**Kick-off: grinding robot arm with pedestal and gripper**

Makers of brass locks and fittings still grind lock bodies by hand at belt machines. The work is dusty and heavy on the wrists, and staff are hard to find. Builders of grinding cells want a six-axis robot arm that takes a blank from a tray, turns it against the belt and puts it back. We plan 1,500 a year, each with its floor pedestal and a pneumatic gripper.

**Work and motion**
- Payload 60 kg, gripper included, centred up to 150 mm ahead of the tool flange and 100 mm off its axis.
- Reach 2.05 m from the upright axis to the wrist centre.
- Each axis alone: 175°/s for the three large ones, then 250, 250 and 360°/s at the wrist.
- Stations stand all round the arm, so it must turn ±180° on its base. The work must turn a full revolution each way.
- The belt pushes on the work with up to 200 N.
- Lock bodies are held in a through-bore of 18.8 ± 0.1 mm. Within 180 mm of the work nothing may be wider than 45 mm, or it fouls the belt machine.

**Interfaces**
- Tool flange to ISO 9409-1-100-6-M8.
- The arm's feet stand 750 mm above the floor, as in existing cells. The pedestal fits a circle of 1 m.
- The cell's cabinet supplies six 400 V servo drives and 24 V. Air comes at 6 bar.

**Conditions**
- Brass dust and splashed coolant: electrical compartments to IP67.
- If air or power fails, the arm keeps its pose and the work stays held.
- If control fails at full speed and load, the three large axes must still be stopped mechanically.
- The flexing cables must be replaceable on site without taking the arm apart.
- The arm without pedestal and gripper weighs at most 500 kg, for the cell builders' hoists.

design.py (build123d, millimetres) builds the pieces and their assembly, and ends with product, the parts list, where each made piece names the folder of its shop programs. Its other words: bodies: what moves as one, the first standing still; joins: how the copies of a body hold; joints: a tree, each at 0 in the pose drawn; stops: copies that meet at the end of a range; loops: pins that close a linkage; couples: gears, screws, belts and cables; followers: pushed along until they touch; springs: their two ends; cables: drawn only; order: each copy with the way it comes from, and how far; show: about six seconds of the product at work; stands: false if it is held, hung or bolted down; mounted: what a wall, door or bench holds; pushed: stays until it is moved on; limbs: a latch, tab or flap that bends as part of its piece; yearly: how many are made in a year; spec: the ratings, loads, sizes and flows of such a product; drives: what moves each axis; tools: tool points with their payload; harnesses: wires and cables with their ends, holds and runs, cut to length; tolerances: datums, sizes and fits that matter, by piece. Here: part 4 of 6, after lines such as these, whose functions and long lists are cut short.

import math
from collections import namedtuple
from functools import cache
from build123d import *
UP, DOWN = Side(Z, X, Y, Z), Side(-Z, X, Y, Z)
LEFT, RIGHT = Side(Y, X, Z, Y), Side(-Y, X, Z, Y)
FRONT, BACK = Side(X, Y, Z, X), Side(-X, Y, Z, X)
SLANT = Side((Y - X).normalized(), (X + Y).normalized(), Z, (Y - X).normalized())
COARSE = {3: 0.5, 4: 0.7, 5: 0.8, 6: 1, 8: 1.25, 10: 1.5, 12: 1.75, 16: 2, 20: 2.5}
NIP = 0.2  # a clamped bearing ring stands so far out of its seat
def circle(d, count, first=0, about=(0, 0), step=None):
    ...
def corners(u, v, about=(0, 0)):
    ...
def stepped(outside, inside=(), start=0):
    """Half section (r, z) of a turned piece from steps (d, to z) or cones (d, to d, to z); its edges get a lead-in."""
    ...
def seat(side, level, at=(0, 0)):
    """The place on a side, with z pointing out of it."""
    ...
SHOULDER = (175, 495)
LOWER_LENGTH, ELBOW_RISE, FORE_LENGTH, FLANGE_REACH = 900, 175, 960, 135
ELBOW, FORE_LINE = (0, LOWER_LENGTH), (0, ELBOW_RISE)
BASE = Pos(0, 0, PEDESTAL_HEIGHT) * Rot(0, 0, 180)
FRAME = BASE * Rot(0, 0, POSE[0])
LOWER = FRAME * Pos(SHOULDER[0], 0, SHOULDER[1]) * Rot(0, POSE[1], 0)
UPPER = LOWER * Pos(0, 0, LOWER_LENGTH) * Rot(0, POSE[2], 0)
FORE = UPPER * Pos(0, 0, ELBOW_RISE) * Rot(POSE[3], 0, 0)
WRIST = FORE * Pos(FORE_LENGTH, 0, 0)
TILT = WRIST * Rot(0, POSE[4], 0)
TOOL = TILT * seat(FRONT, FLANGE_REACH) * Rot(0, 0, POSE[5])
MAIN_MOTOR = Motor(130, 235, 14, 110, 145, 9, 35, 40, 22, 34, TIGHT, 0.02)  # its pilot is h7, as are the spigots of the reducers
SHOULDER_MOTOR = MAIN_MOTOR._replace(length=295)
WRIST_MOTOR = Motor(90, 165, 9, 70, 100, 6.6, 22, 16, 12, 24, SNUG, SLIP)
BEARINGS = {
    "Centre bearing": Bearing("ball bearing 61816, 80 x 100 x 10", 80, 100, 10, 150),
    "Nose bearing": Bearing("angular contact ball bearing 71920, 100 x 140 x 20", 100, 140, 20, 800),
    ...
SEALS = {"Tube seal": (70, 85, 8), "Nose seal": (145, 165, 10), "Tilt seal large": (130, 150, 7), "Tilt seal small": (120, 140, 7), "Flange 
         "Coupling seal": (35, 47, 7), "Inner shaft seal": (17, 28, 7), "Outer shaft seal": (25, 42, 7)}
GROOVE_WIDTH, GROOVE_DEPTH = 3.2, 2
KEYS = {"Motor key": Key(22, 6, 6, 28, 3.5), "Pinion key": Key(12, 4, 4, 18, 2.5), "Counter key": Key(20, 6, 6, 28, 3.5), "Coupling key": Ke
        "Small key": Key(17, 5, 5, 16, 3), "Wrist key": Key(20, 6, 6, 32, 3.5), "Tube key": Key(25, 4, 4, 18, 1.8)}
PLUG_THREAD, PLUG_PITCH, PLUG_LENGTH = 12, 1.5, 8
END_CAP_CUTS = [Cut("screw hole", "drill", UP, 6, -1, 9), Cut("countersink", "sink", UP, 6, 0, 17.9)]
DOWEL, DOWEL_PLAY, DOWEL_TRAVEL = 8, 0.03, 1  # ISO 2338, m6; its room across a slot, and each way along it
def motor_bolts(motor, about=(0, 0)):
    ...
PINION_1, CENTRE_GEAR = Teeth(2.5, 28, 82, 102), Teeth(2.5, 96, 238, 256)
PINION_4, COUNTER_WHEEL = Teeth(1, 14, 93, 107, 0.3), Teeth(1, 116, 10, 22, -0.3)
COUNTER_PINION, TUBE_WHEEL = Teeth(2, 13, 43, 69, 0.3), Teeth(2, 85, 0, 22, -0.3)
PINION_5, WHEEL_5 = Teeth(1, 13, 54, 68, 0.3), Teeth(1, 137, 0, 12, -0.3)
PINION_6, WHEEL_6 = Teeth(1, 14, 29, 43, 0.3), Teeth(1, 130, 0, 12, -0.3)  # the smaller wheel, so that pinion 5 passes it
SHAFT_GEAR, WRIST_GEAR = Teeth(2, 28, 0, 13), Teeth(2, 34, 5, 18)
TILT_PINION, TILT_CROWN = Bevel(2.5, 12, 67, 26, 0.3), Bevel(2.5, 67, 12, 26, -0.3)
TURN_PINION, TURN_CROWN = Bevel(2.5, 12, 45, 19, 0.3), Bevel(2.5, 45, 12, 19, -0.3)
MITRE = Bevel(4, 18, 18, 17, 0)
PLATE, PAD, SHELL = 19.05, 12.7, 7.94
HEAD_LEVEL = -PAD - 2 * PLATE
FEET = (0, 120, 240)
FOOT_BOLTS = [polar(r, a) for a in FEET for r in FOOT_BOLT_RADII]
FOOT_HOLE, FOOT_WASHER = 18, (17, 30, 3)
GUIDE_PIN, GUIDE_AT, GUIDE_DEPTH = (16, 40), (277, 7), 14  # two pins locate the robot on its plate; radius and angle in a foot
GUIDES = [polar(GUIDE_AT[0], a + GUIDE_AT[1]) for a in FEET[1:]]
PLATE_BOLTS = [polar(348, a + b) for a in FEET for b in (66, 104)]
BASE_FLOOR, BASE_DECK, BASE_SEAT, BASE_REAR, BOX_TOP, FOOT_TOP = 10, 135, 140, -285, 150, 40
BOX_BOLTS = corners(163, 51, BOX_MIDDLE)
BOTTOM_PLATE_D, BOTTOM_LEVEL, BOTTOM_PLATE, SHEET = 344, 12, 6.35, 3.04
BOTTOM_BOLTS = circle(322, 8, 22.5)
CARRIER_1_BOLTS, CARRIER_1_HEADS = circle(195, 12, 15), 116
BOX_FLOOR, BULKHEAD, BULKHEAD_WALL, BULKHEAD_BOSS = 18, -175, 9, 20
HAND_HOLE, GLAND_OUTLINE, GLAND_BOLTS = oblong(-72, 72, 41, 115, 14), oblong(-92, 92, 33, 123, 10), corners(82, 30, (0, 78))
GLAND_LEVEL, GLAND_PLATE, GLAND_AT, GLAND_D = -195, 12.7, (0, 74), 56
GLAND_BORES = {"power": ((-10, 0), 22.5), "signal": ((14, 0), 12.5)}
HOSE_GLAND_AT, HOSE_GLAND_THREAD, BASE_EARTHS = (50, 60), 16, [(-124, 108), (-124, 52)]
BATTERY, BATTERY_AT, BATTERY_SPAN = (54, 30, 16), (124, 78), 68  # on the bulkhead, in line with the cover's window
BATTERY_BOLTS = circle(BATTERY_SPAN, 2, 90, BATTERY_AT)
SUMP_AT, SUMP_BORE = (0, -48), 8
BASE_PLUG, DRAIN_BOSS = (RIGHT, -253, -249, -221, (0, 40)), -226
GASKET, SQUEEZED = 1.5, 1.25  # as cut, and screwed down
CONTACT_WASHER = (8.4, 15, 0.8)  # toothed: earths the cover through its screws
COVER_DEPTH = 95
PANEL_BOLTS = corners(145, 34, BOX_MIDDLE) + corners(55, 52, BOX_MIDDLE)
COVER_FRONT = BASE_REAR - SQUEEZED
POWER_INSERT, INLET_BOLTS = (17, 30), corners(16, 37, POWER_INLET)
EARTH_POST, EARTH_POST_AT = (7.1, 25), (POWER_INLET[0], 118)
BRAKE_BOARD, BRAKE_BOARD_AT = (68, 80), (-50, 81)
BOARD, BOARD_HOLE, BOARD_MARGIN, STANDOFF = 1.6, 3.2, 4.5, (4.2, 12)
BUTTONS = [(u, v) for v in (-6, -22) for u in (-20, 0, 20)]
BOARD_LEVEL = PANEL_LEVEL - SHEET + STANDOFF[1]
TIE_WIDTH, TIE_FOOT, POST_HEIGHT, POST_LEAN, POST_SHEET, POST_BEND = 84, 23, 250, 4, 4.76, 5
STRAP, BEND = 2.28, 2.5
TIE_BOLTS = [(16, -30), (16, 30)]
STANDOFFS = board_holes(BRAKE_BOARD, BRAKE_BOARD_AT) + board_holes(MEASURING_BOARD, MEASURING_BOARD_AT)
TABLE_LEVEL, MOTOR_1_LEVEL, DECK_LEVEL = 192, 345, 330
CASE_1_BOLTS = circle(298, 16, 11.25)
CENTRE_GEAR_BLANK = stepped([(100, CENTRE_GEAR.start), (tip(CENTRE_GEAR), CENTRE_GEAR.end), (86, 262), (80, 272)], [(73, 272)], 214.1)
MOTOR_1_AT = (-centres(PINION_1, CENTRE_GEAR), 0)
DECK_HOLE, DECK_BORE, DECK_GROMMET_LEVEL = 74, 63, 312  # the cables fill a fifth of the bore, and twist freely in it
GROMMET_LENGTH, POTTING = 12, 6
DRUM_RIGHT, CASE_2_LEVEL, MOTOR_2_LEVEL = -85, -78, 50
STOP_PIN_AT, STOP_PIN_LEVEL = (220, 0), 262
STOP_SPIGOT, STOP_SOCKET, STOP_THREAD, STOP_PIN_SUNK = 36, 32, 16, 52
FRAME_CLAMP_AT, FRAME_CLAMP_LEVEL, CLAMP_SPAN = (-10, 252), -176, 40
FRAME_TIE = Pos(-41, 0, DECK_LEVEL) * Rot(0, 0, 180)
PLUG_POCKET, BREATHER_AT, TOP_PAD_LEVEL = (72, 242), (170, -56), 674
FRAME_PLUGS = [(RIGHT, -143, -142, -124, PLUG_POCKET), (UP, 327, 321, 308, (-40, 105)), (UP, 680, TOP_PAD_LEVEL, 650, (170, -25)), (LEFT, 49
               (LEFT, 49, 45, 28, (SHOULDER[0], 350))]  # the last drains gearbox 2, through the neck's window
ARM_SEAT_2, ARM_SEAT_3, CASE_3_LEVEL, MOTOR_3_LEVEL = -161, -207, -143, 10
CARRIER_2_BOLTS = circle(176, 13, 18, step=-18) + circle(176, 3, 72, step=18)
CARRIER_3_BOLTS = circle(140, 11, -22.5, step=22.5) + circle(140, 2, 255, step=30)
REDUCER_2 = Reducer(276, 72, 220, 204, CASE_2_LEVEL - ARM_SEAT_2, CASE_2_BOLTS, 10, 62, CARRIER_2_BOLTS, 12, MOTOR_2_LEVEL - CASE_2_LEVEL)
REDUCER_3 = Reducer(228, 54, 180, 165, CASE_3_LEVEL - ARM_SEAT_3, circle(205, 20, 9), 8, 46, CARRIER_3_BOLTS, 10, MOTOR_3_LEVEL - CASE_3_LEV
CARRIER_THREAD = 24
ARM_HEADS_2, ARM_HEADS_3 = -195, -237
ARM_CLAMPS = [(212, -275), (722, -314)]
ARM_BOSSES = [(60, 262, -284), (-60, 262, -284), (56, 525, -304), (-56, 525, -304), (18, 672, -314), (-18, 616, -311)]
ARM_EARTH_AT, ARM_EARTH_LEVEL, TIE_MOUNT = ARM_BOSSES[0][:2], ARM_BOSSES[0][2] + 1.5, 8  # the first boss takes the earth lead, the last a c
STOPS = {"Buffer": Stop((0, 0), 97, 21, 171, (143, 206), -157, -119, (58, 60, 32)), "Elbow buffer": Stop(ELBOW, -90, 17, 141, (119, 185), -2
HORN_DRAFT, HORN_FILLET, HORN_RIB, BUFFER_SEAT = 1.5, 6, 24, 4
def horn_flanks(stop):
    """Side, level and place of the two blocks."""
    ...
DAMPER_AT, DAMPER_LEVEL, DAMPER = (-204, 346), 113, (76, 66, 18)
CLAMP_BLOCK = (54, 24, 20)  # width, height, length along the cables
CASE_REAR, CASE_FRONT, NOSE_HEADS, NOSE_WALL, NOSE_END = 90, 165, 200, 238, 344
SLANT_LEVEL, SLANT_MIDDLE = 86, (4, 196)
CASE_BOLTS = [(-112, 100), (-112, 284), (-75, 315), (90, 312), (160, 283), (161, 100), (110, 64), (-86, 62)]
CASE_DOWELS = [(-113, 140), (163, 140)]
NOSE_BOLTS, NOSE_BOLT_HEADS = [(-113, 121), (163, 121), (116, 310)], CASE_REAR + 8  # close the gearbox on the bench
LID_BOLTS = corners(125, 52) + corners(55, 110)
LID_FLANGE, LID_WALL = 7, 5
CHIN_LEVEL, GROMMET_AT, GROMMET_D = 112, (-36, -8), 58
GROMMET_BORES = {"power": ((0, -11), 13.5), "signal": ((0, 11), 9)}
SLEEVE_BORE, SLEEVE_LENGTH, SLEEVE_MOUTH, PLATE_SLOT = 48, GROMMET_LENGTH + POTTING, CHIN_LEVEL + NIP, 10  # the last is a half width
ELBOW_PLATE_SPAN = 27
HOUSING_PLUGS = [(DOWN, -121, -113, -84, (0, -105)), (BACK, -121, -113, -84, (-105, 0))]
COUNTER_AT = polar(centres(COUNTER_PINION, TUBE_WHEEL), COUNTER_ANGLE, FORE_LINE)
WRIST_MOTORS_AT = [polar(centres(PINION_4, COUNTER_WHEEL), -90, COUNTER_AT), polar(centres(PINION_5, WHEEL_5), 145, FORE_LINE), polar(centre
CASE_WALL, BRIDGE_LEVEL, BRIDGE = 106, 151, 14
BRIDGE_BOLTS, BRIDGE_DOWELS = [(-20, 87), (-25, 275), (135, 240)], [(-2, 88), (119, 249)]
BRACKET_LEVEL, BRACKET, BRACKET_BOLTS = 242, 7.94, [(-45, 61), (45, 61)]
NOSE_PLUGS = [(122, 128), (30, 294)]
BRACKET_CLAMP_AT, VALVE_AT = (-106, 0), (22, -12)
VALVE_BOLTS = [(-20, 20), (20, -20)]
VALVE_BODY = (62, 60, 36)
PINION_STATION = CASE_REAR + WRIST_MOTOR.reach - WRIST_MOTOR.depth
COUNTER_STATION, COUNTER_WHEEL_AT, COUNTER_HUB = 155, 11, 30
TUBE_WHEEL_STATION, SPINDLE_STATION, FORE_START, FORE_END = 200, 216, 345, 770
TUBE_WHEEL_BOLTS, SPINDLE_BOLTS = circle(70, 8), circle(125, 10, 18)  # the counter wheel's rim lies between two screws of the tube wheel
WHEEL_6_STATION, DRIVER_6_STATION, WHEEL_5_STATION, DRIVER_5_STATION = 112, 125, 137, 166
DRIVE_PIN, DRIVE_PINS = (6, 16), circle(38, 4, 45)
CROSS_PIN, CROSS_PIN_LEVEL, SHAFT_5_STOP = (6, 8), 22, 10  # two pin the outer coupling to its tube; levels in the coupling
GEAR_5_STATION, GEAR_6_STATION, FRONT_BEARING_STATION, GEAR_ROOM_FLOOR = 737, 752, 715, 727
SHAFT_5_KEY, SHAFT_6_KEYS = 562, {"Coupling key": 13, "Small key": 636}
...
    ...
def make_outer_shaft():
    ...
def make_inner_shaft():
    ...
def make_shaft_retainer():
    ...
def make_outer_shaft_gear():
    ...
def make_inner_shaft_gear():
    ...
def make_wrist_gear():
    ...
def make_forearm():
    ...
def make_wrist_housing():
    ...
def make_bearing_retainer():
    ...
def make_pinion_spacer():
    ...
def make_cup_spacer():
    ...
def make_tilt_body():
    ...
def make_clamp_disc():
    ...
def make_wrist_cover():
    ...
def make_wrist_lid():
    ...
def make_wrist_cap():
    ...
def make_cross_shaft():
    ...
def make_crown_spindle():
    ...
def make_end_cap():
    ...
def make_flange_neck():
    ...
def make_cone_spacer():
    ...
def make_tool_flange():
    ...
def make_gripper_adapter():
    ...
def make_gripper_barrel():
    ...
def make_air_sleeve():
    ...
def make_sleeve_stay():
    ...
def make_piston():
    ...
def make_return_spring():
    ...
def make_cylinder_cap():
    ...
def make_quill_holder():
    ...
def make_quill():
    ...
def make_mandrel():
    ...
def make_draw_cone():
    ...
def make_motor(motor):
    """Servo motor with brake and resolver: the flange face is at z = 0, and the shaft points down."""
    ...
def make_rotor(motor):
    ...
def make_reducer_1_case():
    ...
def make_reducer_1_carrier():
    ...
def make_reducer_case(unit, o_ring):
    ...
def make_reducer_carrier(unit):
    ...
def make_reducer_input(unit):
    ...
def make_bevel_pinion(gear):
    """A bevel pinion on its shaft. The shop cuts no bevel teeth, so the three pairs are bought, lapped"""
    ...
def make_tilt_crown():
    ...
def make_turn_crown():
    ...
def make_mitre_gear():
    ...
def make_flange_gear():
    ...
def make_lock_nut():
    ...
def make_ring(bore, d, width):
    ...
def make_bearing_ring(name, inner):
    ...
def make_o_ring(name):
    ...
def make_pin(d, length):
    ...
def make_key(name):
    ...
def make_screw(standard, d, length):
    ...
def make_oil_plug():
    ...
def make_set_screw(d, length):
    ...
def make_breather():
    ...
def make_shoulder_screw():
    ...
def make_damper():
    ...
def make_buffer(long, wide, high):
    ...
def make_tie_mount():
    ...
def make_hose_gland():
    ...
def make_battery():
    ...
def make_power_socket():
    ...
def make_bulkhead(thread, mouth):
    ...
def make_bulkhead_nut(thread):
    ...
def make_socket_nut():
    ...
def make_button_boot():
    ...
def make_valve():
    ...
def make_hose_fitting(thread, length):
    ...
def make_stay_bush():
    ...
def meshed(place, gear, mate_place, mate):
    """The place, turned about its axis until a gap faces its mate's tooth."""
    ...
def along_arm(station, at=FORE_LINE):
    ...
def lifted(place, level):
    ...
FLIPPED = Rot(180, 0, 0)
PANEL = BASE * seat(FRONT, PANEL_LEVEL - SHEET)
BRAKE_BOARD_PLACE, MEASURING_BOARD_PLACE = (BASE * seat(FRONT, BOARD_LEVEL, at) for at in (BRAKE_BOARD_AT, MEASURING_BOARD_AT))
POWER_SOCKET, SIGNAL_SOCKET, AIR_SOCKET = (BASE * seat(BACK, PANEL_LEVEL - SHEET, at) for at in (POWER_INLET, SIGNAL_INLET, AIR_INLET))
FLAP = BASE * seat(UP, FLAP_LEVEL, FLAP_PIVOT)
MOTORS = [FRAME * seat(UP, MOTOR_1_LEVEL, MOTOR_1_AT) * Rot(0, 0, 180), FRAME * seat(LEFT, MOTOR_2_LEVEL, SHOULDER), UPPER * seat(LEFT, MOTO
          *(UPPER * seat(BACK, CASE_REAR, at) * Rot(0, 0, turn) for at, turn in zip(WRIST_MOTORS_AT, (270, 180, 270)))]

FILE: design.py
MOTOR_SIZES = [MAIN_MOTOR, SHOULDER_MOTOR, MAIN_MOTOR, WRIST_MOTOR, WRIST_MOTOR, WRIST_MOTOR]
MOTOR_NAMES = ["Main motor-1", "Shoulder motor-1", "Main motor-2", "Wrist motor-1", "Wrist motor-2", "Wrist motor-3"]
ROTOR_NAMES = [name.replace("motor", "rotor") for name in MOTOR_NAMES]
GEARBOX_2, GEARBOX_3 = FRAME * seat(RIGHT, CASE_2_LEVEL, SHOULDER), UPPER * seat(RIGHT, CASE_3_LEVEL)
CLAMPS = [FRAME * seat(RIGHT, FRAME_CLAMP_LEVEL, FRAME_CLAMP_AT) * Rot(0, 0, -90), *(LOWER * seat(RIGHT, y, (0, z)) for z, y in ARM_CLAMPS),
          UPPER * seat(BACK, BRACKET_LEVEL, BRACKET_CLAMP_AT) * Rot(0, 0, -90)]  # y runs along the cables, away from the base
LID = UPPER * seat(SLANT, SLANT_LEVEL, SLANT_MIDDLE)
VALVE = UPPER * seat(FRONT, BRACKET_LEVEL + BRACKET, VALVE_AT)
PINION_1_PLACE = meshed(FRAME * seat(DOWN, MOTOR_1_LEVEL - MAIN_MOTOR.reach + MAIN_MOTOR.depth, MOTOR_1_AT), PINION_1, FRAME, CENTRE_GEAR)
TUBE_WHEEL_PLACE = FORE * seat(FRONT, TUBE_WHEEL_STATION)
COUNTER = meshed(along_arm(COUNTER_STATION, COUNTER_AT), COUNTER_PINION, TUBE_WHEEL_PLACE, TUBE_WHEEL)
TILT_AXIS, WRIST_AXIS, ROLL_AXIS = TILT * seat(LEFT, 0), WRIST * seat(LEFT, 0), TILT * seat(FRONT, 0)
FLANGE_MITRE = lifted(TOOL, -FLANGE_REACH)
# In teeth. The wrist is timed so that the tilt pinion's gear passes through the teeth of the inner shaft's gear as it goes on.
TILT_TIMING, MITRE_TIMING = 4, 3
TILT_CROWN_PLACE = TILT * seat(RIGHT, -PINION_OFFSET)
CROSS_MITRE = meshed(TILT * seat(RIGHT, 0), MITRE, FLANGE_MITRE, MITRE) * Rot(0, 0, 360 * MITRE_TIMING / MITRE.count)
CROSS = CROSS_MITRE * FLIPPED
TURN_CROWN_PLACE = lifted(CROSS, PINION_OFFSET) * FLIPPED
BEVEL_PINIONS = [meshed(WRIST * seat(BACK, 0, PINION_LINES[0]), TILT_PINION, TILT_CROWN_PLACE, TILT_CROWN) * Rot(0, 0, 360 * TILT_TIMING / TILT_PINION.count),
                 meshed(WRIST * seat(BACK, 0, PINION_LINES[1]), TURN_PINION, TURN_CROWN_PLACE, TURN_CROWN)]
WRIST_GEARS = [lifted(BEVEL_PINIONS[0], WRIST_GEAR_HUB - WRIST_REAR) * FLIPPED, lifted(BEVEL_PINIONS[1], -WRIST_REAR)]
BEVEL_SPACERS = [lifted(place, BEVEL_BEARING.width - PINION_SHOULDER) for place in BEVEL_PINIONS]
LINE_5, LINE_6 = (meshed(along_arm(0), SHAFT_GEAR, place, WRIST_GEAR) for place in WRIST_GEARS)
MOTOR_PINIONS = [meshed(along_arm(PINION_STATION, at), *mesh)
                 for at, mesh in zip(WRIST_MOTORS_AT, ((PINION_4, COUNTER, COUNTER_WHEEL), (PINION_5, LINE_5, WHEEL_5), (PINION_6, LINE_6, WHEEL_6)))]
SHANKS = [PINION_1_PLACE, *(lifted(place, MAIN_MOTOR.reach - MAIN_MOTOR.depth - unit.motor) for place, unit in ((GEARBOX_2, REDUCER_2), (GEARBOX_3, REDUCER_3))), *MOTOR_PINIONS]
ROTORS = [lifted(place, motor.depth - motor.reach) * FLIPPED for place, motor in zip(SHANKS, MOTOR_SIZES)]
MOTOR_KEYS = [lifted(place, motor.depth / 2) for place, motor in zip(SHANKS, MOTOR_SIZES)]
OUTER_SHAFT, INNER_SHAFT = lifted(LINE_5, DRIVER_5_STATION + SHAFT_5_STOP), lifted(LINE_6, DRIVER_6_STATION)
CROSS_PINS = [LINE_5 * Rot(0, 0, turn) * seat(FRONT, 10, (0, DRIVER_5_STATION + CROSS_PIN_LEVEL)) for turn in (0, 180)]
GLAND_PLATE_PLACE = BASE * seat(FRONT, GLAND_LEVEL - SQUEEZED - GLAND_PLATE)
GLAND, HOSE_GLAND = GLAND_PLATE_PLACE * Pos(*GLAND_AT), GLAND_PLATE_PLACE * seat(DOWN, 0, HOSE_GLAND_AT)
TIE_MOUNT_PLACE = LOWER * seat(RIGHT, ARM_BOSSES[-1][2], ARM_BOSSES[-1][:2])
DRAIN_FITTINGS = [BASE * seat(DOWN, CARRIER_1_HEADS, SUMP_AT), BASE * seat(LEFT, DRAIN_BOSS, BASE_PLUG[4])]
COVER = WRIST * seat(RIGHT, COVER_LEVEL)
FITTING, STAY = TOOL * seat(FRONT, UNION_FLAT, *AIR_PORT), TOOL * seat(BACK, -UNION_FLAT)
STAY_PIVOT = STAY * seat(UP, STAY_RISE, STAY_EYE)
QUILL_SCREW_PLACE = TOOL * seat(RIGHT, -QUILL_SEAT / 2 - QUILL_SCREW[1], QUILL_SCREW_AT)

# Each bearing: its kind, its place, and the copies that carry its inner and its outer ring.
BEARING_SEATS = [
    ("Centre bearing", lifted(FRAME, 262), "Reducer 1 centre gear-1", "Frame-1"),
    ("Nose bearing", along_arm(302), "Forearm spindle-1", "Housing nose-1"),
    ("Spindle bearing", along_arm(232), "Forearm spindle-1", "Housing nose-1"),
    ("Pinion bearing", along_arm(226, COUNTER_AT), "Countershaft-1", "Housing nose-1"),
    *(("Bevel bearing", lifted(place, level), pinion, "Wrist housing-1") for place, pinion in zip(BEVEL_PINIONS, ("Tilt pinion-1", "Turn pinion-1")) for level in (-PINION_SHOULDER, -WRIST_REAR - BEVEL_BEARING.width)),
    ("Pilot bearing", COUNTER, "Countershaft-1", "Bearing bridge-1"),
    ("Pilot bearing", along_arm(FORE_END), "Inner shaft-1", "Wrist housing-1"),
    ("Steady bearing", along_arm(BRIDGE_LEVEL + BRIDGE - 8, WRIST_MOTORS_AT[0]), "Axis 4 pinion-1", "Bearing bridge-1"),
    ("Tip bearing", along_arm(BRIDGE_LEVEL + 2, WRIST_MOTORS_AT[1]), "Axis 5 pinion-1", "Bearing bridge-1"),
    ("Shaft bearing", along_arm(FRONT_BEARING_STATION), "Outer shaft-1", "Forearm-1"),
    ("Stub bearing", along_arm(94), "Axis 6 wheel-1", "Gear case-1"),
    ("Hub bearing", along_arm(BRIDGE_LEVEL + 2), "Axis 5 wheel-1", "Bearing bridge-1"),
    ("Cross bearing", lifted(CROSS, 72), "Crown spindle-1", "Wrist housing-1"),
    *(("Cross bearing", lifted(CROSS_MITRE, MITRE_BACK + k * BEARINGS["Cross bearing"].width), "Cross shaft-1", "Tilt body-1") for k in (0, 1)),
    ("Tilt bearing", lifted(TILT_AXIS, TILT_END), "Tilt body-1", "Wrist cover-1"),
    *(("Flange bearing", lifted(ROLL_AXIS, level), "Tool flange-1", "Flange neck-1") for level in FLANGE_BEARINGS),
    *(("Union bearing", lifted(TOOL, level), "Gripper barrel-1", "Air sleeve-1") for level in UNION_BEARING_LEVELS),
]
OIL_PLUGS = [*(link * seat(side, level, at) for link, ports in ((FRAME, FRAME_PLUGS), (UPPER, HOUSING_PLUGS), (BASE, [BASE_PLUG]), (TILT_AXIS, [TILT_PLUG])) for side, _, level, _, at in ports),
             *(along_arm(NOSE_WALL - 1, at) for at in NOSE_PLUGS), lifted(COVER, 12 + JOURNAL_END)]
END_CAPS = [lifted(CROSS, 92.6), lifted(CROSS_MITRE, 84.2), *(lifted(place, PINION_END + NIP) for place in BEVEL_PINIONS)]
BUFFER_PLACES = {name: [LOWER * seat(*flank) for flank in horn_flanks(stop)] for name, stop in STOPS.items()}


def pattern(link, side, level, places):
    return [link * seat(side, level, at) for at in places]


DOWELS = [*(along_arm(station - 10, at) for station in (CASE_REAR, CASE_FRONT) for at in CASE_DOWELS), *pattern(TOOL, UP, -10, FLANGE_DOWEL),
          *pattern(FORE, FRONT, FORE_END - 10, WRIST_DOWELS), *pattern(UPPER, FRONT, BRIDGE_LEVEL - 10, BRIDGE_DOWELS)]
CAP, SUNK = "ISO4762", "ISO10642"
Screws = namedtuple("Screws", "standard d length body places")
# Screws are of class 12.9, countersunk ones 10.9, and go in with threadlocker; the earth screws and the base cover's go in bare, on bare metal.
SCREWS = {
    "Top plate screw": Screws(SUNK, 12, 35, "base", pattern(BASE, UP, -PAD, PLATE_BOLTS)),
    "Foot screw": Screws(CAP, 16, 75, "base", pattern(BASE, UP, FOOT_TOP + FOOT_WASHER[2], FOOT_BOLTS)),
    "Bottom plate screw": Screws(SUNK, 6, 20, "base", pattern(BASE, DOWN, BOTTOM_LEVEL - BOTTOM_PLATE, BOTTOM_BOLTS)),
    "Base cover screw": Screws(CAP, 8, 110, "base", pattern(BASE, BACK, COVER_FRONT - COVER_DEPTH - CONTACT_WASHER[2], BOX_BOLTS)),
    "Connector plate screw": Screws(CAP, 5, 12, "base", pattern(PANEL, DOWN, 0, PANEL_BOLTS)),
    "Socket screw": Screws(CAP, 4, 12, "base", pattern(PANEL, DOWN, -4, INLET_BOLTS)),
    "Board screw": Screws(CAP, 3, 6, "base", pattern(BASE, FRONT, BOARD_LEVEL + BOARD, STANDOFFS)),
    "Battery screw": Screws(CAP, 4, 10, "base", pattern(BASE, BACK, BULKHEAD - 3, BATTERY_BOLTS)),
    "Earth screw": Screws(CAP, 5, 10, "base", [*pattern(BASE, BACK, BULKHEAD, BASE_EARTHS), PANEL * seat(UP, EARTH_POST[1], EARTH_POST_AT)]),
    "Gland plate screw": Screws(CAP, 6, 25, "base", pattern(GLAND_PLATE_PLACE, DOWN, 0, GLAND_BOLTS)),
    "Carrier 1 screw": Screws(CAP, 12, 45, "base", pattern(BASE, DOWN, CARRIER_1_HEADS, CARRIER_1_BOLTS)),
    "Case 1 screw": Screws(CAP, 10, 40, "frame", pattern(FRAME, DOWN, 170, CASE_1_BOLTS)),
    "Frame tie screw": Screws(CAP, 5, 12, "frame", pattern(FRAME * FRAME_TIE, UP, POST_SHEET, TIE_BOLTS)),
    "Case 2 screw": Screws(CAP, 10, 80, "frame", pattern(GEARBOX_2, UP, REDUCER_2.sunk, REDUCER_2.bolts)),
    "Frame motor screw": Screws(CAP, 8, 25, "frame", [p for motor in MOTORS[:2] for p in pattern(motor, UP, MAIN_MOTOR.flange, motor_bolts(MAIN_MOTOR))]),
    "Frame clamp screw": Screws(CAP, 6, 10, "frame", pattern(CLAMPS[0], UP, STRAP, circle(2 * CLAMP_SPAN, 2))),
    "Carrier 2 screw": Screws(CAP, 12, 55, "lower arm", pattern(LOWER, RIGHT, ARM_HEADS_2, CARRIER_2_BOLTS)),
    "Carrier 3 screw": Screws(CAP, 10, 50, "lower arm", pattern(lifted(LOWER, LOWER_LENGTH), RIGHT, ARM_HEADS_3, CARRIER_3_BOLTS)),
    "Arm clamp screw": Screws(CAP, 6, 12, "lower arm", [p for clamp in CLAMPS[1:3] for p in pattern(clamp, UP, STRAP, circle(2 * CLAMP_SPAN, 2))]),
    "Buffer screw": Screws(SUNK, 6, 16, "lower arm", [lifted(place, BUFFER_SEAT) for places in BUFFER_PLACES.values() for place in places]),
    "Arm earth screw": Screws(CAP, 5, 10, "lower arm", [LOWER * seat(RIGHT, ARM_EARTH_LEVEL, ARM_EARTH_AT)]),
    "Damper screw": Screws(CAP, 8, 20, "lower arm", pattern(LOWER, FRONT, DAMPER_LEVEL + 8, [DAMPER_AT])),
    "Case 3 screw": Screws(CAP, 8, 60, "upper arm", pattern(GEARBOX_3, UP, REDUCER_3.sunk, REDUCER_3.bolts)),
    "Elbow motor screw": Screws(CAP, 8, 25, "upper arm", pattern(MOTORS[2], UP, MAIN_MOTOR.flange, motor_bolts(MAIN_MOTOR))),

    "Elbow plate screw": Screws(CAP, 5, 12, "upper arm", pattern(UPPER, FRONT, SLEEVE_MOUTH + SHEET, corners(ELBOW_PLATE_SPAN, ELBOW_PLATE_SPAN, GROMMET_AT))),
    "Wrist motor screw": Screws(CAP, 6, 20, "upper arm", [p for motor in MOTORS[3:] for p in pattern(motor, UP, WRIST_MOTOR.flange, motor_bolts(WRIST_MOTOR))]),
    "Gear case screw": Screws(CAP, 10, 130, "upper arm", pattern(UPPER, FRONT, NOSE_HEADS, CASE_BOLTS)),
    "Nose screw": Screws(CAP, 6, 80, "upper arm", pattern(UPPER, BACK, NOSE_BOLT_HEADS, NOSE_BOLTS)),
    "Bridge screw": Screws(CAP, 8, 30, "upper arm", pattern(UPPER, FRONT, BRIDGE_LEVEL + BRIDGE, BRIDGE_BOLTS)),
    "Motor cover screw": Screws(CAP, 6, 20, "upper arm", pattern(LID, UP, SQUEEZED + LID_FLANGE, LID_BOLTS)),
    "Bracket screw": Screws(CAP, 8, 20, "upper arm", pattern(UPPER, FRONT, BRACKET_LEVEL + BRACKET, BRACKET_BOLTS)),
    "Bracket clamp screw": Screws(CAP, 6, 10, "upper arm", pattern(CLAMPS[3], UP, STRAP, circle(2 * CLAMP_SPAN, 2))),
    "Valve screw": Screws(CAP, 5, 45, "upper arm", pattern(VALVE, UP, VALVE_BODY[2], VALVE_BOLTS)),
    "Spindle screw": Screws(CAP, 8, 25, "forearm", pattern(FORE, BACK, SPINDLE_STATION + 117, SPINDLE_BOLTS)),
    "Tube wheel screw": Screws(CAP, 8, 30, "forearm", pattern(TUBE_WHEEL_PLACE, DOWN, 0, TUBE_WHEEL_BOLTS)),
    "Shaft retainer screw": Screws(SUNK, 4, 12, "forearm", pattern(FORE, FRONT, GEAR_ROOM_FLOOR + SHEET, SHAFT_RETAINER_BOLTS)),
    "Wrist screw": Screws(CAP, 8, 35, "forearm", pattern(FORE, BACK, WRIST_HEADS, WRIST_BOLTS)),
    "Retainer screw": Screws(SUNK, 4, 12, "forearm", pattern(WRIST, BACK, WRIST_REAR - SHEET, RETAINER_BOLTS)),
    "Wrist cover screw": Screws(CAP, 5, 16, "forearm", pattern(COVER, UP, 6.5, WRIST_COVER_BOLTS)),
    "Wrist lid screw": Screws(SUNK, 5, 16, "forearm", pattern(COVER, UP, 20, WRIST_LID_BOLTS)),
    "Crown screw": Screws(CAP, 6, 20, "tilt", pattern(TILT_AXIS, DOWN, TILT_CROWN_BACK + 6.5, TILT_CROWN_BOLTS)),
    "Clamp disc screw": Screws(SUNK, 5, 12, "tilt", pattern(TILT_AXIS, DOWN, TILT_END - 4, TILT_DISC_BOLTS)),
    "Neck screw": Screws(CAP, 8, 20, "tilt", pattern(ROLL_AXIS, UP, NECK_HEADS, NECK_BOLTS)),
    **{f"{name} end screw": Screws(SUNK, 8, 20, body, [lifted(place, END_CAP_CUTS[0].start)])
       for name, body, place in zip(("Crown", "Cross", "Tilt pinion", "Turn pinion"), ("turn crown", "cross shaft", "tilt pinion", "turn pinion"), END_CAPS)},
    "Flange end screw": Screws(CAP, 10, 100, "flange", [lifted(FLANGE_MITRE, DRAW_HEAD)]),
    "Tool screw": Screws(CAP, 8, 25, "flange", pattern(TOOL, UP, ADAPTER_HEADS, FLANGE_BOLTS)),
    "Tie screw": Screws(CAP, 6, 90, "flange", pattern(TOOL, UP, 91, TIE_RODS)),
    "Holder screw": Screws(CAP, 8, 25, "flange", pattern(TOOL, UP, 118, HOLDER_BOLTS)),
    "Stay screw": Screws(CAP, 5, 12, "air sleeve", pattern(STAY, UP, STAY_SHEET, STAY_HOLES)),
}


def screws(name):
    return each(make_screw(*SCREWS[name][:3]), SCREWS[name].places)


def rings(name, inner):
    return each(make_bearing_ring(name, inner), [place for kind, place, _, _ in BEARING_SEATS if kind == name])


def each(piece, places):
    return [place * piece for place in places]


if __name__ == "__main__":
    assembly = Compound(children=[
        BASE * make_base(),  # Base-1
        Pos() * make_floor_ring(),  # Floor ring-1
        Pos(0, 0, PLATE) * make_pedestal_shell(),  # Pedestal shell-1
        lifted(BASE, HEAD_LEVEL) * make_head_ring(),  # Head ring-1
        lifted(BASE, HEAD_LEVEL + PLATE) * make_top_plate(),  # Top plate-1
        *each(make_foot_pad(), [lifted(BASE, -PAD) * Rot(0, 0, a) for a in FEET]),  # Foot pad
        *each(make_pin(*GUIDE_PIN), pattern(BASE, DOWN, GUIDE_DEPTH, GUIDES)),  # Guide pin
        *each(make_ring(*FOOT_WASHER), pattern(BASE, UP, FOOT_TOP, FOOT_BOLTS)),  # Foot washer
        *each(make_ring(*CONTACT_WASHER), pattern(BASE, BACK, COVER_FRONT - COVER_DEPTH, BOX_BOLTS)),  # Contact washer
        lifted(BASE, BOTTOM_LEVEL - BOTTOM_PLATE) * make_bottom_plate(),  # Bottom plate-1
        BASE * seat(FRONT, COVER_FRONT) * make_base_gasket(),  # Base gasket-1
        lifted(PANEL, SHEET) * make_plate_gasket(),  # Plate gasket-1
        BASE * seat(UP, 0, (COVER_FRONT, 0)) * make_base_cover(),  # Base cover-1
        PANEL * make_connector_plate(),  # Connector plate-1
        *each(make_ring(3, *STANDOFF), pattern(PANEL, UP, 0, STANDOFFS)),  # Standoff
        BRAKE_BOARD_PLACE * make_brake_board(),  # Brake board-1
        MEASURING_BOARD_PLACE * make_measuring_board(),  # Measuring board-1
        *each(make_button_boot(), pattern(PANEL * Pos(*BRAKE_BOARD_AT), DOWN, 0, BUTTONS)),  # Button boot
        POWER_SOCKET * make_power_socket(),  # Power socket-1
        SIGNAL_SOCKET * make_bulkhead(20, 18),  # Signal socket-1
        lifted(SIGNAL_SOCKET, -SHEET) * FLIPPED * make_bulkhead_nut(20),  # Signal socket nut-1
        AIR_SOCKET * make_bulkhead(16, 8),  # Air inlet-1
        lifted(AIR_SOCKET, -SHEET) * FLIPPED * make_bulkhead_nut(16),  # Air inlet nut-1
        PANEL * Pos(*EARTH_POST_AT) * make_ring(5, *EARTH_POST),  # Earth post-1
        BASE * seat(BACK, BULKHEAD, BATTERY_AT) * Rot(0, 0, 90) * make_battery(),  # Battery-1
        lifted(GLAND_PLATE_PLACE, GLAND_PLATE) * make_gland_gasket(),  # Gland gasket-1
        GLAND_PLATE_PLACE * make_gland_plate(),  # Gland plate-1
        HOSE_GLAND * make_hose_gland(),  # Hose gland-1
        lifted(GLAND, POTTING) * make_base_grommet(),  # Base grommet-1
        GLAND * make_potting(GLAND_D, GLAND_BORES),  # Base potting-1
        *each(make_hose_fitting(PLUG_THREAD, PLUG_LENGTH), DRAIN_FITTINGS),  # Drain fitting
        FRAME * FRAME_TIE * make_tie_post(),  # Tie post-1
        lifted(FLAP, 0.05) * make_stop_flap(),  # Stop flap-1
        FLAP * make_shoulder_screw(),  # Flap screw-1
        lifted(BASE, 120) * make_cable_tube(),  # Cable tube-1
        BASE * make_reducer_1_carrier(),  # Reducer 1 carrier-1
        FRAME * make_reducer_1_case(),  # Reducer 1 case-1
        FRAME * lathe_piece(CENTRE_GEAR_BLANK, teeth=CENTRE_GEAR),  # Reducer 1 centre gear-1
        FRAME * make_frame(),  # Frame-1
        FRAME * seat(DOWN, STOP_PIN_LEVEL + STOP_PIN_SUNK, STOP_PIN_AT) * make_stop_pin(),  # Stop pin-1
        PINION_1_PLACE * make_axis_1_pinion(),  # Axis 1 pinion-1
        *each(make_motor(MAIN_MOTOR), MOTORS[0:3:2]),  # Main motor
        *each(make_rotor(MAIN_MOTOR), ROTORS[0:3:2]),  # Main rotor
        MOTORS[1] * make_motor(SHOULDER_MOTOR),  # Shoulder motor-1
        ROTORS[1] * make_rotor(SHOULDER_MOTOR),  # Shoulder rotor-1
        *each(make_motor(WRIST_MOTOR), MOTORS[3:]),  # Wrist motor
        *each(make_rotor(WRIST_MOTOR), ROTORS[3:]),  # Wrist rotor
        GEARBOX_2 * make_reducer_case(REDUCER_2, "Reducer 2 O-ring"),  # Reducer 2 case-1
        LOWER * seat(RIGHT, CASE_2_LEVEL) * make_reducer_carrier(REDUCER_2),  # Reducer 2 carrier-1
        GEARBOX_2 * make_reducer_input(REDUCER_2),  # Reducer 2 input-1
        GEARBOX_3 * make_reducer_case(REDUCER_3, "Reducer 3 O-ring"),  # Reducer 3 case-1
        LOWER * seat(RIGHT, CASE_3_LEVEL, ELBOW) * make_reducer_carrier(REDUCER_3),  # Reducer 3 carrier-1
        GEARBOX_3 * make_reducer_input(REDUCER_3),  # Reducer 3 input-1
        LOWER * make_lower_arm(),  # Lower arm-1
        *each(make_buffer(*STOPS["Buffer"].block), BUFFER_PLACES["Buffer"]),  # Buffer
        *each(make_buffer(*STOPS["Elbow buffer"].block), BUFFER_PLACES["Elbow buffer"]),  # Elbow buffer
        TIE_MOUNT_PLACE * make_tie_mount(),  # Tie mount-1
        LOWER * seat(FRONT, DAMPER_LEVEL, DAMPER_AT) * make_damper(),  # Damper-1
        *each(make_cable_strap(), CLAMPS),  # Cable strap
        *each(make_clamp_insert(), [clamp * seat(RIGHT, CLAMP_BLOCK[2] / 2) for clamp in CLAMPS]),  # Clamp insert
        UPPER * make_arm_housing(),  # Arm housing-1
        LID * make_cover_gasket(),  # Cover gasket-1
        lifted(LID, SQUEEZED) * make_motor_cover(),  # Motor cover-1
        along_arm(SLEEVE_MOUTH - SLEEVE_LENGTH, GROMMET_AT) * make_gland_sleeve(),  # Gland sleeve-1
        along_arm(SLEEVE_MOUTH - SLEEVE_LENGTH + 6 + GROOVE_WIDTH / 2, GROMMET_AT) * make_o_ring("Gland O-ring"),  # Gland O-ring-1
        along_arm(SLEEVE_MOUTH, GROMMET_AT) * make_elbow_plate(),  # Elbow plate-1
        along_arm(SLEEVE_MOUTH - SLEEVE_LENGTH, GROMMET_AT) * make_grommet(),  # Grommet-1
        along_arm(SLEEVE_MOUTH - POTTING, GROMMET_AT) * make_potting(SLEEVE_BORE, GROMMET_BORES),  # Elbow potting-1
        lifted(FRAME, DECK_GROMMET_LEVEL) * make_deck_grommet(),  # Deck grommet-1
        UPPER * make_gear_case(),  # Gear case-1
        along_arm(BRIDGE_LEVEL, (0, 0)) * make_bearing_bridge(),  # Bearing bridge-1
        UPPER * make_housing_nose(),  # Housing nose-1
        *each(make_pin(DOWEL, 20), DOWELS),  # Dowel
        along_arm(BRACKET_LEVEL, (0, 0)) * make_valve_bracket(),  # Valve bracket-1
        VALVE * make_valve(),  # Valve-1
        MOTOR_PINIONS[0] * make_axis_4_pinion(),  # Axis 4 pinion-1
        MOTOR_PINIONS[1] * make_axis_5_pinion(),  # Axis 5 pinion-1
        MOTOR_PINIONS[2] * make_axis_6_pinion(),  # Axis 6 pinion-1
        COUNTER * make_countershaft(),  # Countershaft-1
        lifted(COUNTER, COUNTER_WHEEL_AT) * make_counter_wheel(),  # Counter wheel-1
        TUBE_WHEEL_PLACE * make_tube_wheel(),  # Tube wheel-1
        FORE * seat(FRONT, SPINDLE_STATION) * make_forearm_spindle(),  # Forearm spindle-1
        FORE * make_forearm(),  # Forearm-1
        lifted(LINE_5, WHEEL_5_STATION) * make_axis_5_wheel(),  # Axis 5 wheel-1
        lifted(LINE_5, DRIVER_5_STATION) * make_outer_coupling(),  # Outer coupling-1
        OUTER_SHAFT * make_outer_shaft(),  # Outer shaft-1
        lifted(LINE_5, GEAR_5_STATION) * make_outer_shaft_gear(),  # Outer shaft gear-1
        lifted(LINE_6, WHEEL_6_STATION) * make_axis_6_wheel(),  # Axis 6 wheel-1
        lifted(LINE_6, DRIVER_6_STATION) * make_inner_coupling(),  # Inner coupling-1
        INNER_SHAFT * make_inner_shaft(),  # Inner shaft-1
        lifted(LINE_6, GEAR_6_STATION) * make_inner_shaft_gear(),  # Inner shaft gear-1
        FORE * seat(FRONT, GEAR_ROOM_FLOOR) * make_shaft_retainer(),  # Shaft retainer-1
        *each(make_pin(*DRIVE_PIN), pattern(LINE_5, UP, DRIVER_5_STATION - 8, DRIVE_PINS) + pattern(INNER_SHAFT, UP, -8, DRIVE_PINS)),  # Driving pin
        *each(make_pin(*CROSS_PIN), CROSS_PINS),  # Cross pin
        *each(make_pin(*COUPLING_PIN), pattern(CROSS, UP, CROSS_HEAD - COUPLING_PIN[1] / 2, PINS_CROSS)),  # Coupling pin
        *each(make_key("Motor key"), MOTOR_KEYS[:3]),  # Motor key
        *each(make_key("Pinion key"), MOTOR_KEYS[3:]),  # Pinion key
        lifted(COUNTER, COUNTER_WHEEL_AT + COUNTER_HUB / 2) * make_key("Counter key"),  # Counter key-1
        lifted(OUTER_SHAFT, SHAFT_5_KEY) * make_key("Tube key"),  # Tube key-1
        lifted(INNER_SHAFT, SHAFT_6_KEYS["Coupling key"]) * make_key("Coupling key"),  # Coupling key-1
        lifted(INNER_SHAFT, SHAFT_6_KEYS["Small key"]) * make_key("Small key"),  # Small key-1
        *each(make_key("Wrist key"), [lifted(place, WRIST_GEAR_HUB / 2 - WRIST_REAR) for place in BEVEL_PINIONS]),  # Wrist key
        WRIST * make_wrist_housing(),  # Wrist housing-1
        WRIST * seat(BACK, WRIST_REAR) * make_bearing_retainer(),  # Bearing retainer-1
        *each(make_wrist_gear(), WRIST_GEARS),  # Wrist gear
        *each(make_pinion_spacer(), BEVEL_SPACERS),  # Pinion spacer
        *each(make_cup_spacer(), BEVEL_SPACERS),  # Cup spacer
        BEVEL_PINIONS[0] * make_bevel_pinion(TILT_PINION),  # Tilt pinion-1
        BEVEL_PINIONS[1] * make_bevel_pinion(TURN_PINION),  # Turn pinion-1
        TILT_CROWN_PLACE * make_tilt_crown(),  # Tilt crown-1
        TURN_CROWN_PLACE * make_turn_crown(),  # Turn crown-1
        CROSS * make_crown_spindle(),  # Crown spindle-1
        CROSS * make_cross_shaft(),  # Cross shaft-1
        CROSS_MITRE * make_mitre_gear(),  # Mitre gear-1
        FLANGE_MITRE * make_flange_gear(),  # Flange mitre gear-1
        lifted(FLANGE_MITRE, SPACER_LEVEL) * make_cone_spacer(),  # Cone spacer-1
        lifted(FLANGE_MITRE, FLANGE_BEARINGS[0]) * FLIPPED * make_lock_nut(),  # Lock nut-1
        *each(make_end_cap(), END_CAPS),  # End cap
        TILT_AXIS * make_tilt_body(),  # Tilt body-1
        lifted(TILT_AXIS, TILT_END) * FLIPPED * make_clamp_disc(),  # Clamp disc-1
        COVER * make_wrist_cover(),  # Wrist cover-1
        lifted(COVER, 12) * make_wrist_lid(),  # Wrist lid-1
        lifted(WRIST_AXIS, 92.6) * make_wrist_cap(),  # Wrist cap-1
        ROLL_AXIS * make_flange_neck(),  # Flange neck-1
        TOOL * make_tool_flange(),  # Tool flange-1
        TOOL * make_gripper_adapter(),  # Gripper adapter-1
        TOOL * make_gripper_barrel(),  # Gripper barrel-1
        TOOL * make_air_sleeve(),  # Air sleeve-1
        *each(make_ring(*UNION_SEAL), [lifted(TOOL, level) for level in UNION_SEAL_LEVELS]),  # Union seal
        STAY * make_sleeve_stay(),  # Sleeve stay-1
        STAY_PIVOT * make_stay_bush(),  # Stay bush-1
        TOOL * make_piston(),  # Piston-1
        lifted(TOOL, SPRING_LEVEL) * make_return_spring(),  # Return spring-1
        TOOL * make_cylinder_cap(),  # Cylinder cap-1
        TOOL * make_quill_holder(),  # Quill holder-1
        TOOL * make_quill(),  # Quill-1
        QUILL_SCREW_PLACE * make_set_screw(*QUILL_SCREW),  # Quill screw-1
        TOOL * make_mandrel(),  # Mandrel-1
        TOOL * make_draw_cone(),  # Draw cone-1
        lifted(TOOL, DRAW_ROD[2]) * lathe_piece(stepped([(DRAW_ROD[0], 0)], start=DRAW_ROD[1] - DRAW_ROD[2])),  # Draw rod-1

        FITTING * make_hose_fitting(10, FITTING_THREAD),  # Hose fitting-1
        lifted(FRAME, 276) * make_ring(*SEALS["Tube seal"]),  # Tube seal-1
        along_arm(334) * make_ring(*SEALS["Nose seal"]),  # Nose seal-1
        TUBE_WHEEL_PLACE * make_ring(*SEALS["Coupling seal"]),  # Coupling seal-1
        along_arm(DRIVER_5_STATION) * make_ring(*SEALS["Inner shaft seal"]),  # Inner shaft seal-1
        along_arm(FRONT_BEARING_STATION - 8) * make_ring(*SEALS["Outer shaft seal"]),  # Outer shaft seal-1
        lifted(WRIST_AXIS, -FORK - 7) * make_ring(*SEALS["Tilt seal large"]),  # Tilt seal large-1
        lifted(WRIST_AXIS, FORK) * make_ring(*SEALS["Tilt seal small"]),  # Tilt seal small-1
        lifted(ROLL_AXIS, 101) * make_ring(*SEALS["Flange seal"]),  # Flange seal-1
        *each(make_o_ring("Main motor O-ring"), [lifted(place, 1) for place in MOTORS[:3]]),  # Main motor O-ring
        *each(make_o_ring("Wrist motor O-ring"), [lifted(place, 1) for place in MOTORS[3:]]),  # Wrist motor O-ring
        lifted(FRAME, TABLE_LEVEL - 1) * make_o_ring("Reducer 1 O-ring"),  # Reducer 1 O-ring-1
        lifted(GEARBOX_2, 1) * make_o_ring("Reducer 2 O-ring"),  # Reducer 2 O-ring-1
        lifted(GEARBOX_3, 1) * make_o_ring("Reducer 3 O-ring"),  # Reducer 3 O-ring-1
        lifted(COVER, -2.8) * make_o_ring("Wrist cover O-ring"),  # Wrist cover O-ring-1
        lifted(COVER, 11) * make_o_ring("Wrist lid O-ring"),  # Wrist lid O-ring-1
        lifted(BASE, BASE_SEAT + 1) * make_o_ring("Carrier 1 O-ring"),  # Carrier 1 O-ring-1
        lifted(TOOL, 70.5) * make_o_ring("Piston O-ring"),  # Piston O-ring-1
        *each(make_oil_plug(), OIL_PLUGS),  # Oil plug
        FRAME * seat(UP, TOP_PAD_LEVEL, BREATHER_AT) * make_breather(),  # Breather-1
        *rings("Centre bearing", inner=True),  # Centre bearing inner ring
        *rings("Centre bearing", inner=False),  # Centre bearing outer ring
        *rings("Nose bearing", inner=True),  # Nose bearing inner ring
        *rings("Nose bearing", inner=False),  # Nose bearing outer ring
        *rings("Spindle bearing", inner=True),  # Spindle bearing inner ring
        *rings("Spindle bearing", inner=False),  # Spindle bearing outer ring
        *rings("Pinion bearing", inner=True),  # Pinion bearing inner ring
        *rings("Pinion bearing", inner=False),  # Pinion bearing outer ring
        *rings("Bevel bearing", inner=True),  # Bevel bearing inner ring
        *rings("Bevel bearing", inner=False),  # Bevel bearing outer ring
        *rings("Pilot bearing", inner=True),  # Pilot bearing inner ring
        *rings("Pilot bearing", inner=False),  # Pilot bearing outer ring
        *rings("Steady bearing", inner=True),  # Steady bearing inner ring
        *rings("Steady bearing", inner=False),  # Steady bearing outer ring
        *rings("Tip bearing", inner=True),  # Tip bearing inner ring
        *rings("Tip bearing", inner=False),  # Tip bearing outer ring
        *rings("Shaft bearing", inner=True),  # Shaft bearing inner ring
        *rings("Shaft bearing", inner=False),  # Shaft bearing outer ring
        *rings("Stub bearing", inner=True),  # Stub bearing inner ring
        *rings("Stub bearing", inner=False),  # Stub bearing outer ring
        *rings("Hub bearing", inner=True),  # Hub bearing inner ring
        *rings("Hub bearing", inner=False),  # Hub bearing outer ring
        *rings("Cross bearing", inner=True),  # Cross bearing inner ring
        *rings("Cross bearing", inner=False),  # Cross bearing outer ring
        *rings("Tilt bearing", inner=True),  # Tilt bearing inner ring
        *rings("Tilt bearing", inner=False),  # Tilt bearing outer ring
        *rings("Flange bearing", inner=True),  # Flange bearing inner ring
        *rings("Flange bearing", inner=False),  # Flange bearing outer ring
        *rings("Union bearing", inner=True),  # Union bearing inner ring
        *rings("Union bearing", inner=False),  # Union bearing outer ring
        *screws("Top plate screw"),  # Top plate screw
        *screws("Foot screw"),  # Foot screw
        *screws("Bottom plate screw"),  # Bottom plate screw
        *screws("Base cover screw"),  # Base cover screw
        *screws("Connector plate screw"),  # Connector plate screw
        *screws("Socket screw"),  # Socket screw
        *screws("Board screw"),  # Board screw
        *screws("Battery screw"),  # Battery screw
        *screws("Earth screw"),  # Earth screw
        *screws("Arm earth screw"),  # Arm earth screw
        *screws("Gland plate screw"),  # Gland plate screw
        *screws("Elbow plate screw"),  # Elbow plate screw
        *each(make_socket_nut(), pattern(PANEL, UP, SHEET, INLET_BOLTS)),  # Socket nut
        *screws("Carrier 1 screw"),  # Carrier 1 screw
        *screws("Case 1 screw"),  # Case 1 screw
        *screws("Frame tie screw"),  # Frame tie screw
        *screws("Case 2 screw"),  # Case 2 screw
        *screws("Frame motor screw"),  # Frame motor screw
        *screws("Frame clamp screw"),  # Frame clamp screw
        *screws("Carrier 2 screw"),  # Carrier 2 screw
        *screws("Carrier 3 screw"),  # Carrier 3 screw
        *screws("Arm clamp screw"),  # Arm clamp screw
        *screws("Buffer screw"),  # Buffer screw
        *screws("Damper screw"),  # Damper screw
        *screws("Case 3 screw"),  # Case 3 screw
        *screws("Elbow motor screw"),  # Elbow motor screw
        *screws("Wrist motor screw"),  # Wrist motor screw
        *screws("Gear case screw"),  # Gear case screw
        *screws("Nose screw"),  # Nose screw
        *screws("Bridge screw"),  # Bridge screw
        *screws("Motor cover screw"),  # Motor cover screw
        *screws("Bracket screw"),  # Bracket screw
        *screws("Bracket clamp screw"),  # Bracket clamp screw
        *screws("Valve screw"),  # Valve screw
        *screws("Spindle screw"),  # Spindle screw
        *screws("Tube wheel screw"),  # Tube wheel screw
        *screws("Shaft retainer screw"),  # Shaft retainer screw
        *screws("Wrist screw"),  # Wrist screw
        *screws("Retainer screw"),  # Retainer screw
        *screws("Wrist cover screw"),  # Wrist cover screw
        *screws("Wrist lid screw"),  # Wrist lid screw
        *screws("Crown screw"),  # Crown screw
        *screws("Clamp disc screw"),  # Clamp disc screw
        *screws("Neck screw"),  # Neck screw
        *screws("Flange end screw"),  # Flange end screw
        *screws("Tool screw"),  # Tool screw
        *screws("Tie screw"),  # Tie screw
        *screws("Holder screw"),  # Holder screw
        *screws("Stay screw"),  # Stay screw
        *screws("Crown end screw"),  # Crown end screw
        *screws("Cross end screw"),  # Cross end screw
        *screws("Tilt pinion end screw"),  # Tilt pinion end screw
        *screws("Turn pinion end screw"),  # Turn pinion end screw
    ])


# ================================================================ Product
WHITE, BLACK, TAN = "#e4e2dc paint", "#17181a paint", "#a88a52 paint"
IRON, CAST_ALLOY, ALLOY, MILD, CASED, TOUGH, C45, NBR = ("ductile iron", "aluminium A356", "aluminium 6061-T6", "mild steel S235", "case-hardening steel 16MnCr5", "alloy steel 42CrMo4", "steel C45", "rubber NBR")
MADE = [
    (IRON, WHITE, ["Base", "Frame", "Lower arm", "Tilt body"]),
    (CAST_ALLOY, WHITE, ["Base cover", "Arm housing", "Motor cover", "Gear case", "Housing nose", "Forearm", "Wrist housing"]),
    (ALLOY, WHITE, ["Wrist cover", "Wrist lid", "Wrist cap", "Valve bracket"]),
    (ALLOY, "aluminium", ["Bearing bridge", "Piston", "Gland plate", "Gland sleeve"]),
    (ALLOY, "#6b5a3e paint", ["Gripper adapter", "Air sleeve", "Cylinder cap"]),
    (MILD, BLACK, ["Floor ring", "Pedestal shell", "Head ring"]),
    (MILD, TAN, ["Top plate", "Foot pad"]),
    (MILD, WHITE, ["Cable strap", "Connector plate", "Elbow plate"]),
    (MILD, "zinc steel", ["Bottom plate", "Tie post"]),
    (MILD, "steel", ["Bearing retainer", "Shaft retainer"]),
    (CASED, "steel", ["Axis 1 pinion", "Axis 4 pinion", "Axis 5 pinion", "Axis 6 pinion", "Countershaft", "Counter wheel", "Tube wheel", "Axis 5 wheel", "Axis 6 wheel",
                      "Outer shaft gear", "Inner shaft gear", "Wrist gear"]),
    (TOUGH, "steel", ["Forearm spindle", "Outer shaft", "Inner shaft", "Cross shaft", "Crown spindle", "Tool flange", "Clamp disc", "Draw cone"]),
    (C45, "steel", ["Cable tube", "Outer coupling", "Inner coupling", "End cap", "Cone spacer", "Pinion spacer", "Cup spacer"]),
    (C45, WHITE, ["Flange neck"]),
    (TOUGH, "zinc steel", ["Stop pin"]),
    ("structural steel S355", "zinc steel", ["Stop flap"]),
    (TOUGH, "blackened steel", ["Quill holder", "Quill"]),
    ("spring steel", "steel", ["Return spring", "Mandrel"]),
    (NBR, "black rubber", ["Base gasket", "Plate gasket", "Gland gasket", "Cover gasket", "Clamp insert", "Grommet", "Base grommet", "Deck grommet"]),
    ("FR4", "green plastic", ["Brake board", "Measuring board"]),
    (ALLOY, "aluminium", ["Gripper barrel"]),  # hard anodised for the rotary seals
    (MILD, BLACK, ["Sleeve stay"]),
]


def thread(d, start, end, at=(0, 0), male=False, pitch=None):
    return {"male": male, "d": d, "pitch": pitch or COARSE[d], "from": [*at, start], "to": [*at, end]}


def bought(name, grams, finish="steel", material="steel", threads=()):
    return {"bought": name, "grams": grams, "finish": finish, "material": material, **({"threads": list(threads)} if threads else {})}


def carrier_threads(unit):
    return [thread(unit.carrier_screw, unit.face, unit.face - CARRIER_THREAD, at) for at in unit.carrier_bolts]


PLANNED_THREADS = {"Stop pin": [thread(20, 0, STOP_THREAD, male=True)], "Frame": [thread(20, STOP_PIN_LEVEL + STOP_SOCKET, STOP_PIN_LEVEL + STOP_PIN_SUNK + 4, STOP_PIN_AT)],
                   "Mandrel": [thread(MANDREL_THREAD, 354, 371, male=True, pitch=1.5)], "Quill": [thread(MANDREL_THREAD, 375, 351, pitch=1.5)]}
# Torque and current are those without end at a standstill, the speed is the highest. At 1.5 Nm/A the windings give 320, 375 and 345 V
# at the 3500, 4110 and 3760 rpm that axes 1 to 3 ask, so a 400 V drive reaches full speed; a move holds it for a second or two.
SERVO = "AC servo motor 400 V {} with 24 V brake, resolver and PTC"
MAIN_SERVO, SHOULDER_SERVO, WRIST_SERVO = SERVO.format("16 Nm 10.5 A 4200 rpm"), SERVO.format("30 Nm 20 A 4200 rpm"), SERVO.format("4.5 Nm 2.8 A 3600 rpm")
GEARBOXES = ["hollow cycloidal reducer RV-200C type, 35:1, with main bearings", "cycloidal reducer RV-380N type, 141:1, with main bearings", "cycloidal reducer RV-160N type, 129:1, with main bearings"]
BOUGHT = {
    "Main motor": bought(MAIN_SERVO, 12000, WHITE, "aluminium"), "Main rotor": bought(MAIN_SERVO, 4500),
    "Shoulder motor": bought(SHOULDER_SERVO, 16500, WHITE, "aluminium"), "Shoulder rotor": bought(SHOULDER_SERVO, 5500),
    "Wrist motor": bought(WRIST_SERVO, 4000, BLACK, "aluminium"), "Wrist rotor": bought(WRIST_SERVO, 1100),
    "Reducer 1 case": bought(GEARBOXES[0], 15000, WHITE), "Reducer 1 centre gear": bought(GEARBOXES[0], 6500),
    "Reducer 1 carrier": bought(GEARBOXES[0], 29000, threads=[thread(12, BASE_SEAT, BASE_SEAT + CARRIER_THREAD, at) for at in CARRIER_1_BOLTS]),
    "Reducer 2 case": bought(GEARBOXES[1], 18000, WHITE), "Reducer 2 carrier": bought(GEARBOXES[1], 25000, threads=carrier_threads(REDUCER_2)), "Reducer 2 input": bought(GEARBOXES[1], 800),
    "Reducer 3 case": bought(GEARBOXES[2], 9000, WHITE), "Reducer 3 carrier": bought(GEARBOXES[2], 13000, threads=carrier_threads(REDUCER_3)), "Reducer 3 input": bought(GEARBOXES[2], 900),
    **{name: bought(f"hardened bevel pinion shaft, module {gear.module}, {gear.count} teeth, for a wheel of {gear.mate}", grams, threads=[thread(PINION_THREAD.d, PINION_THREAD.start, PINION_THREAD.end)])
       for name, gear, grams in (("Tilt pinion", TILT_PINION, 590), ("Turn pinion", TURN_PINION, 730))},
    **{name: bought(f"hardened bevel gear, module {gear.module}, {gear.count} teeth", grams) for name, gear, grams in (("Tilt crown", TILT_CROWN, 1500), ("Turn crown", TURN_CROWN, 860))},
    "Mitre gear": bought("hardened mitre gear, module 4, 18 teeth", 380),
    "Flange mitre gear": bought("hardened mitre gear, module 4, 18 teeth, with taper bore", 470, threads=[thread(10, TAPER_ENDS[0] - 1, 14)]),
    "Lock nut": bought("slotted lock nut M28x1.5", 38, threads=[thread(LOCK_THREAD, 0, 7, pitch=1.5)]),
    **{name: bought("parallel key DIN 6885 A {}x{}x{}".format(*size[1:4]), round(math.prod(size[1:4]) / 135)) for name, size in KEYS.items()},
    "Dowel": {"bought": "ISO2338 8x20"}, "Standoff": {"bought": "STANDOFF M3x12"}, "Earth post": {"bought": "STANDOFF M5x25"}, "Socket nut": {"bought": "ISO4032 M4"},
    **{name: {"bought": "ISO2338 {}x{}".format(*size)} for name, size in (("Driving pin", DRIVE_PIN), ("Cross pin", CROSS_PIN), ("Coupling pin", COUPLING_PIN), ("Guide pin", GUIDE_PIN))},
    "Foot washer": {"bought": "ISO7089 M16"}, "Contact washer": bought("toothed contact washer DIN 6798 A 8.4", 1, "zinc steel"),
    **{name: bought("polyurethane potting compound", 20, "black rubber", "rubber") for name in ("Base potting", "Elbow potting")},
    "Draw rod": bought("threaded rod M8 x 390, class 10.9", 124, threads=[thread(DRAW_ROD[0], 0, DRAW_ROD[1] - DRAW_ROD[2], male=True)]),
    "Flap screw": bought("shoulder screw ISO 7379 12x20 M10", 42, threads=[thread(10, 0, -15, male=True)]),
    "Oil plug": bought("screw plug DIN 908 M12x1.5 with bonded seal", 11, "blackened steel", threads=[thread(PLUG_THREAD, 0, -PLUG_LENGTH, male=True, pitch=PLUG_PITCH)]),
    "Breather": bought("gearbox breather valve M12x1.5", 45, WHITE, threads=[thread(PLUG_THREAD, 0, -PLUG_LENGTH, male=True, pitch=PLUG_PITCH)]),
    "Quill screw": {"bought": "ISO4026 M{}x{}".format(*QUILL_SCREW), "finish": "blackened steel"},
    **{name: bought("polyurethane block buffer {} x {} x {}, 95 Shore A, with steel insert".format(*stop.block), round(math.prod(stop.block) / 800), "black rubber", "TPU") for name, stop in STOPS.items()},
    "Tie mount": bought("screw-in cable tie mount M8", 4, "black plastic", "PA6", [thread(8, 0, -7, male=True)]),
    "Hose gland": bought("cable gland M16x1.5 for 8 mm, IP68", 18, "nickel", "brass", [thread(HOSE_GLAND_THREAD, 0, -8, male=True, pitch=1.5)]),
    "Damper": bought("square rubber bumper 76 x 18 with steel insert", 160, "black rubber", NBR),
    "Battery": bought("lithium primary battery pack 3.6 V 5.2 Ah with fuse, in a case with lugs", 50, "black plastic", "ABS"),
    "Power socket": bought("heavy-duty modular panel connector, 32 spring-clamp contacts, 500 V, 40 A for motor 2 and 16 A for the rest, IP67", 170, "grey paint", "aluminium"),
    "Signal socket": bought("round panel connector M23, 6 poles, IP67", 55, "nickel", "brass", [thread(20, 0, -14, male=True, pitch=1.5)]),
    "Signal socket nut": bought("lock nut M20x1.5", 9, "nickel", "brass", [thread(20, 0, 5, pitch=1.5)]),
    "Air inlet": bought("bulkhead push-in union M16x1.5 for 8 mm hose", 35, "nickel", "brass", [thread(16, 0, -14, male=True, pitch=1.5)]),
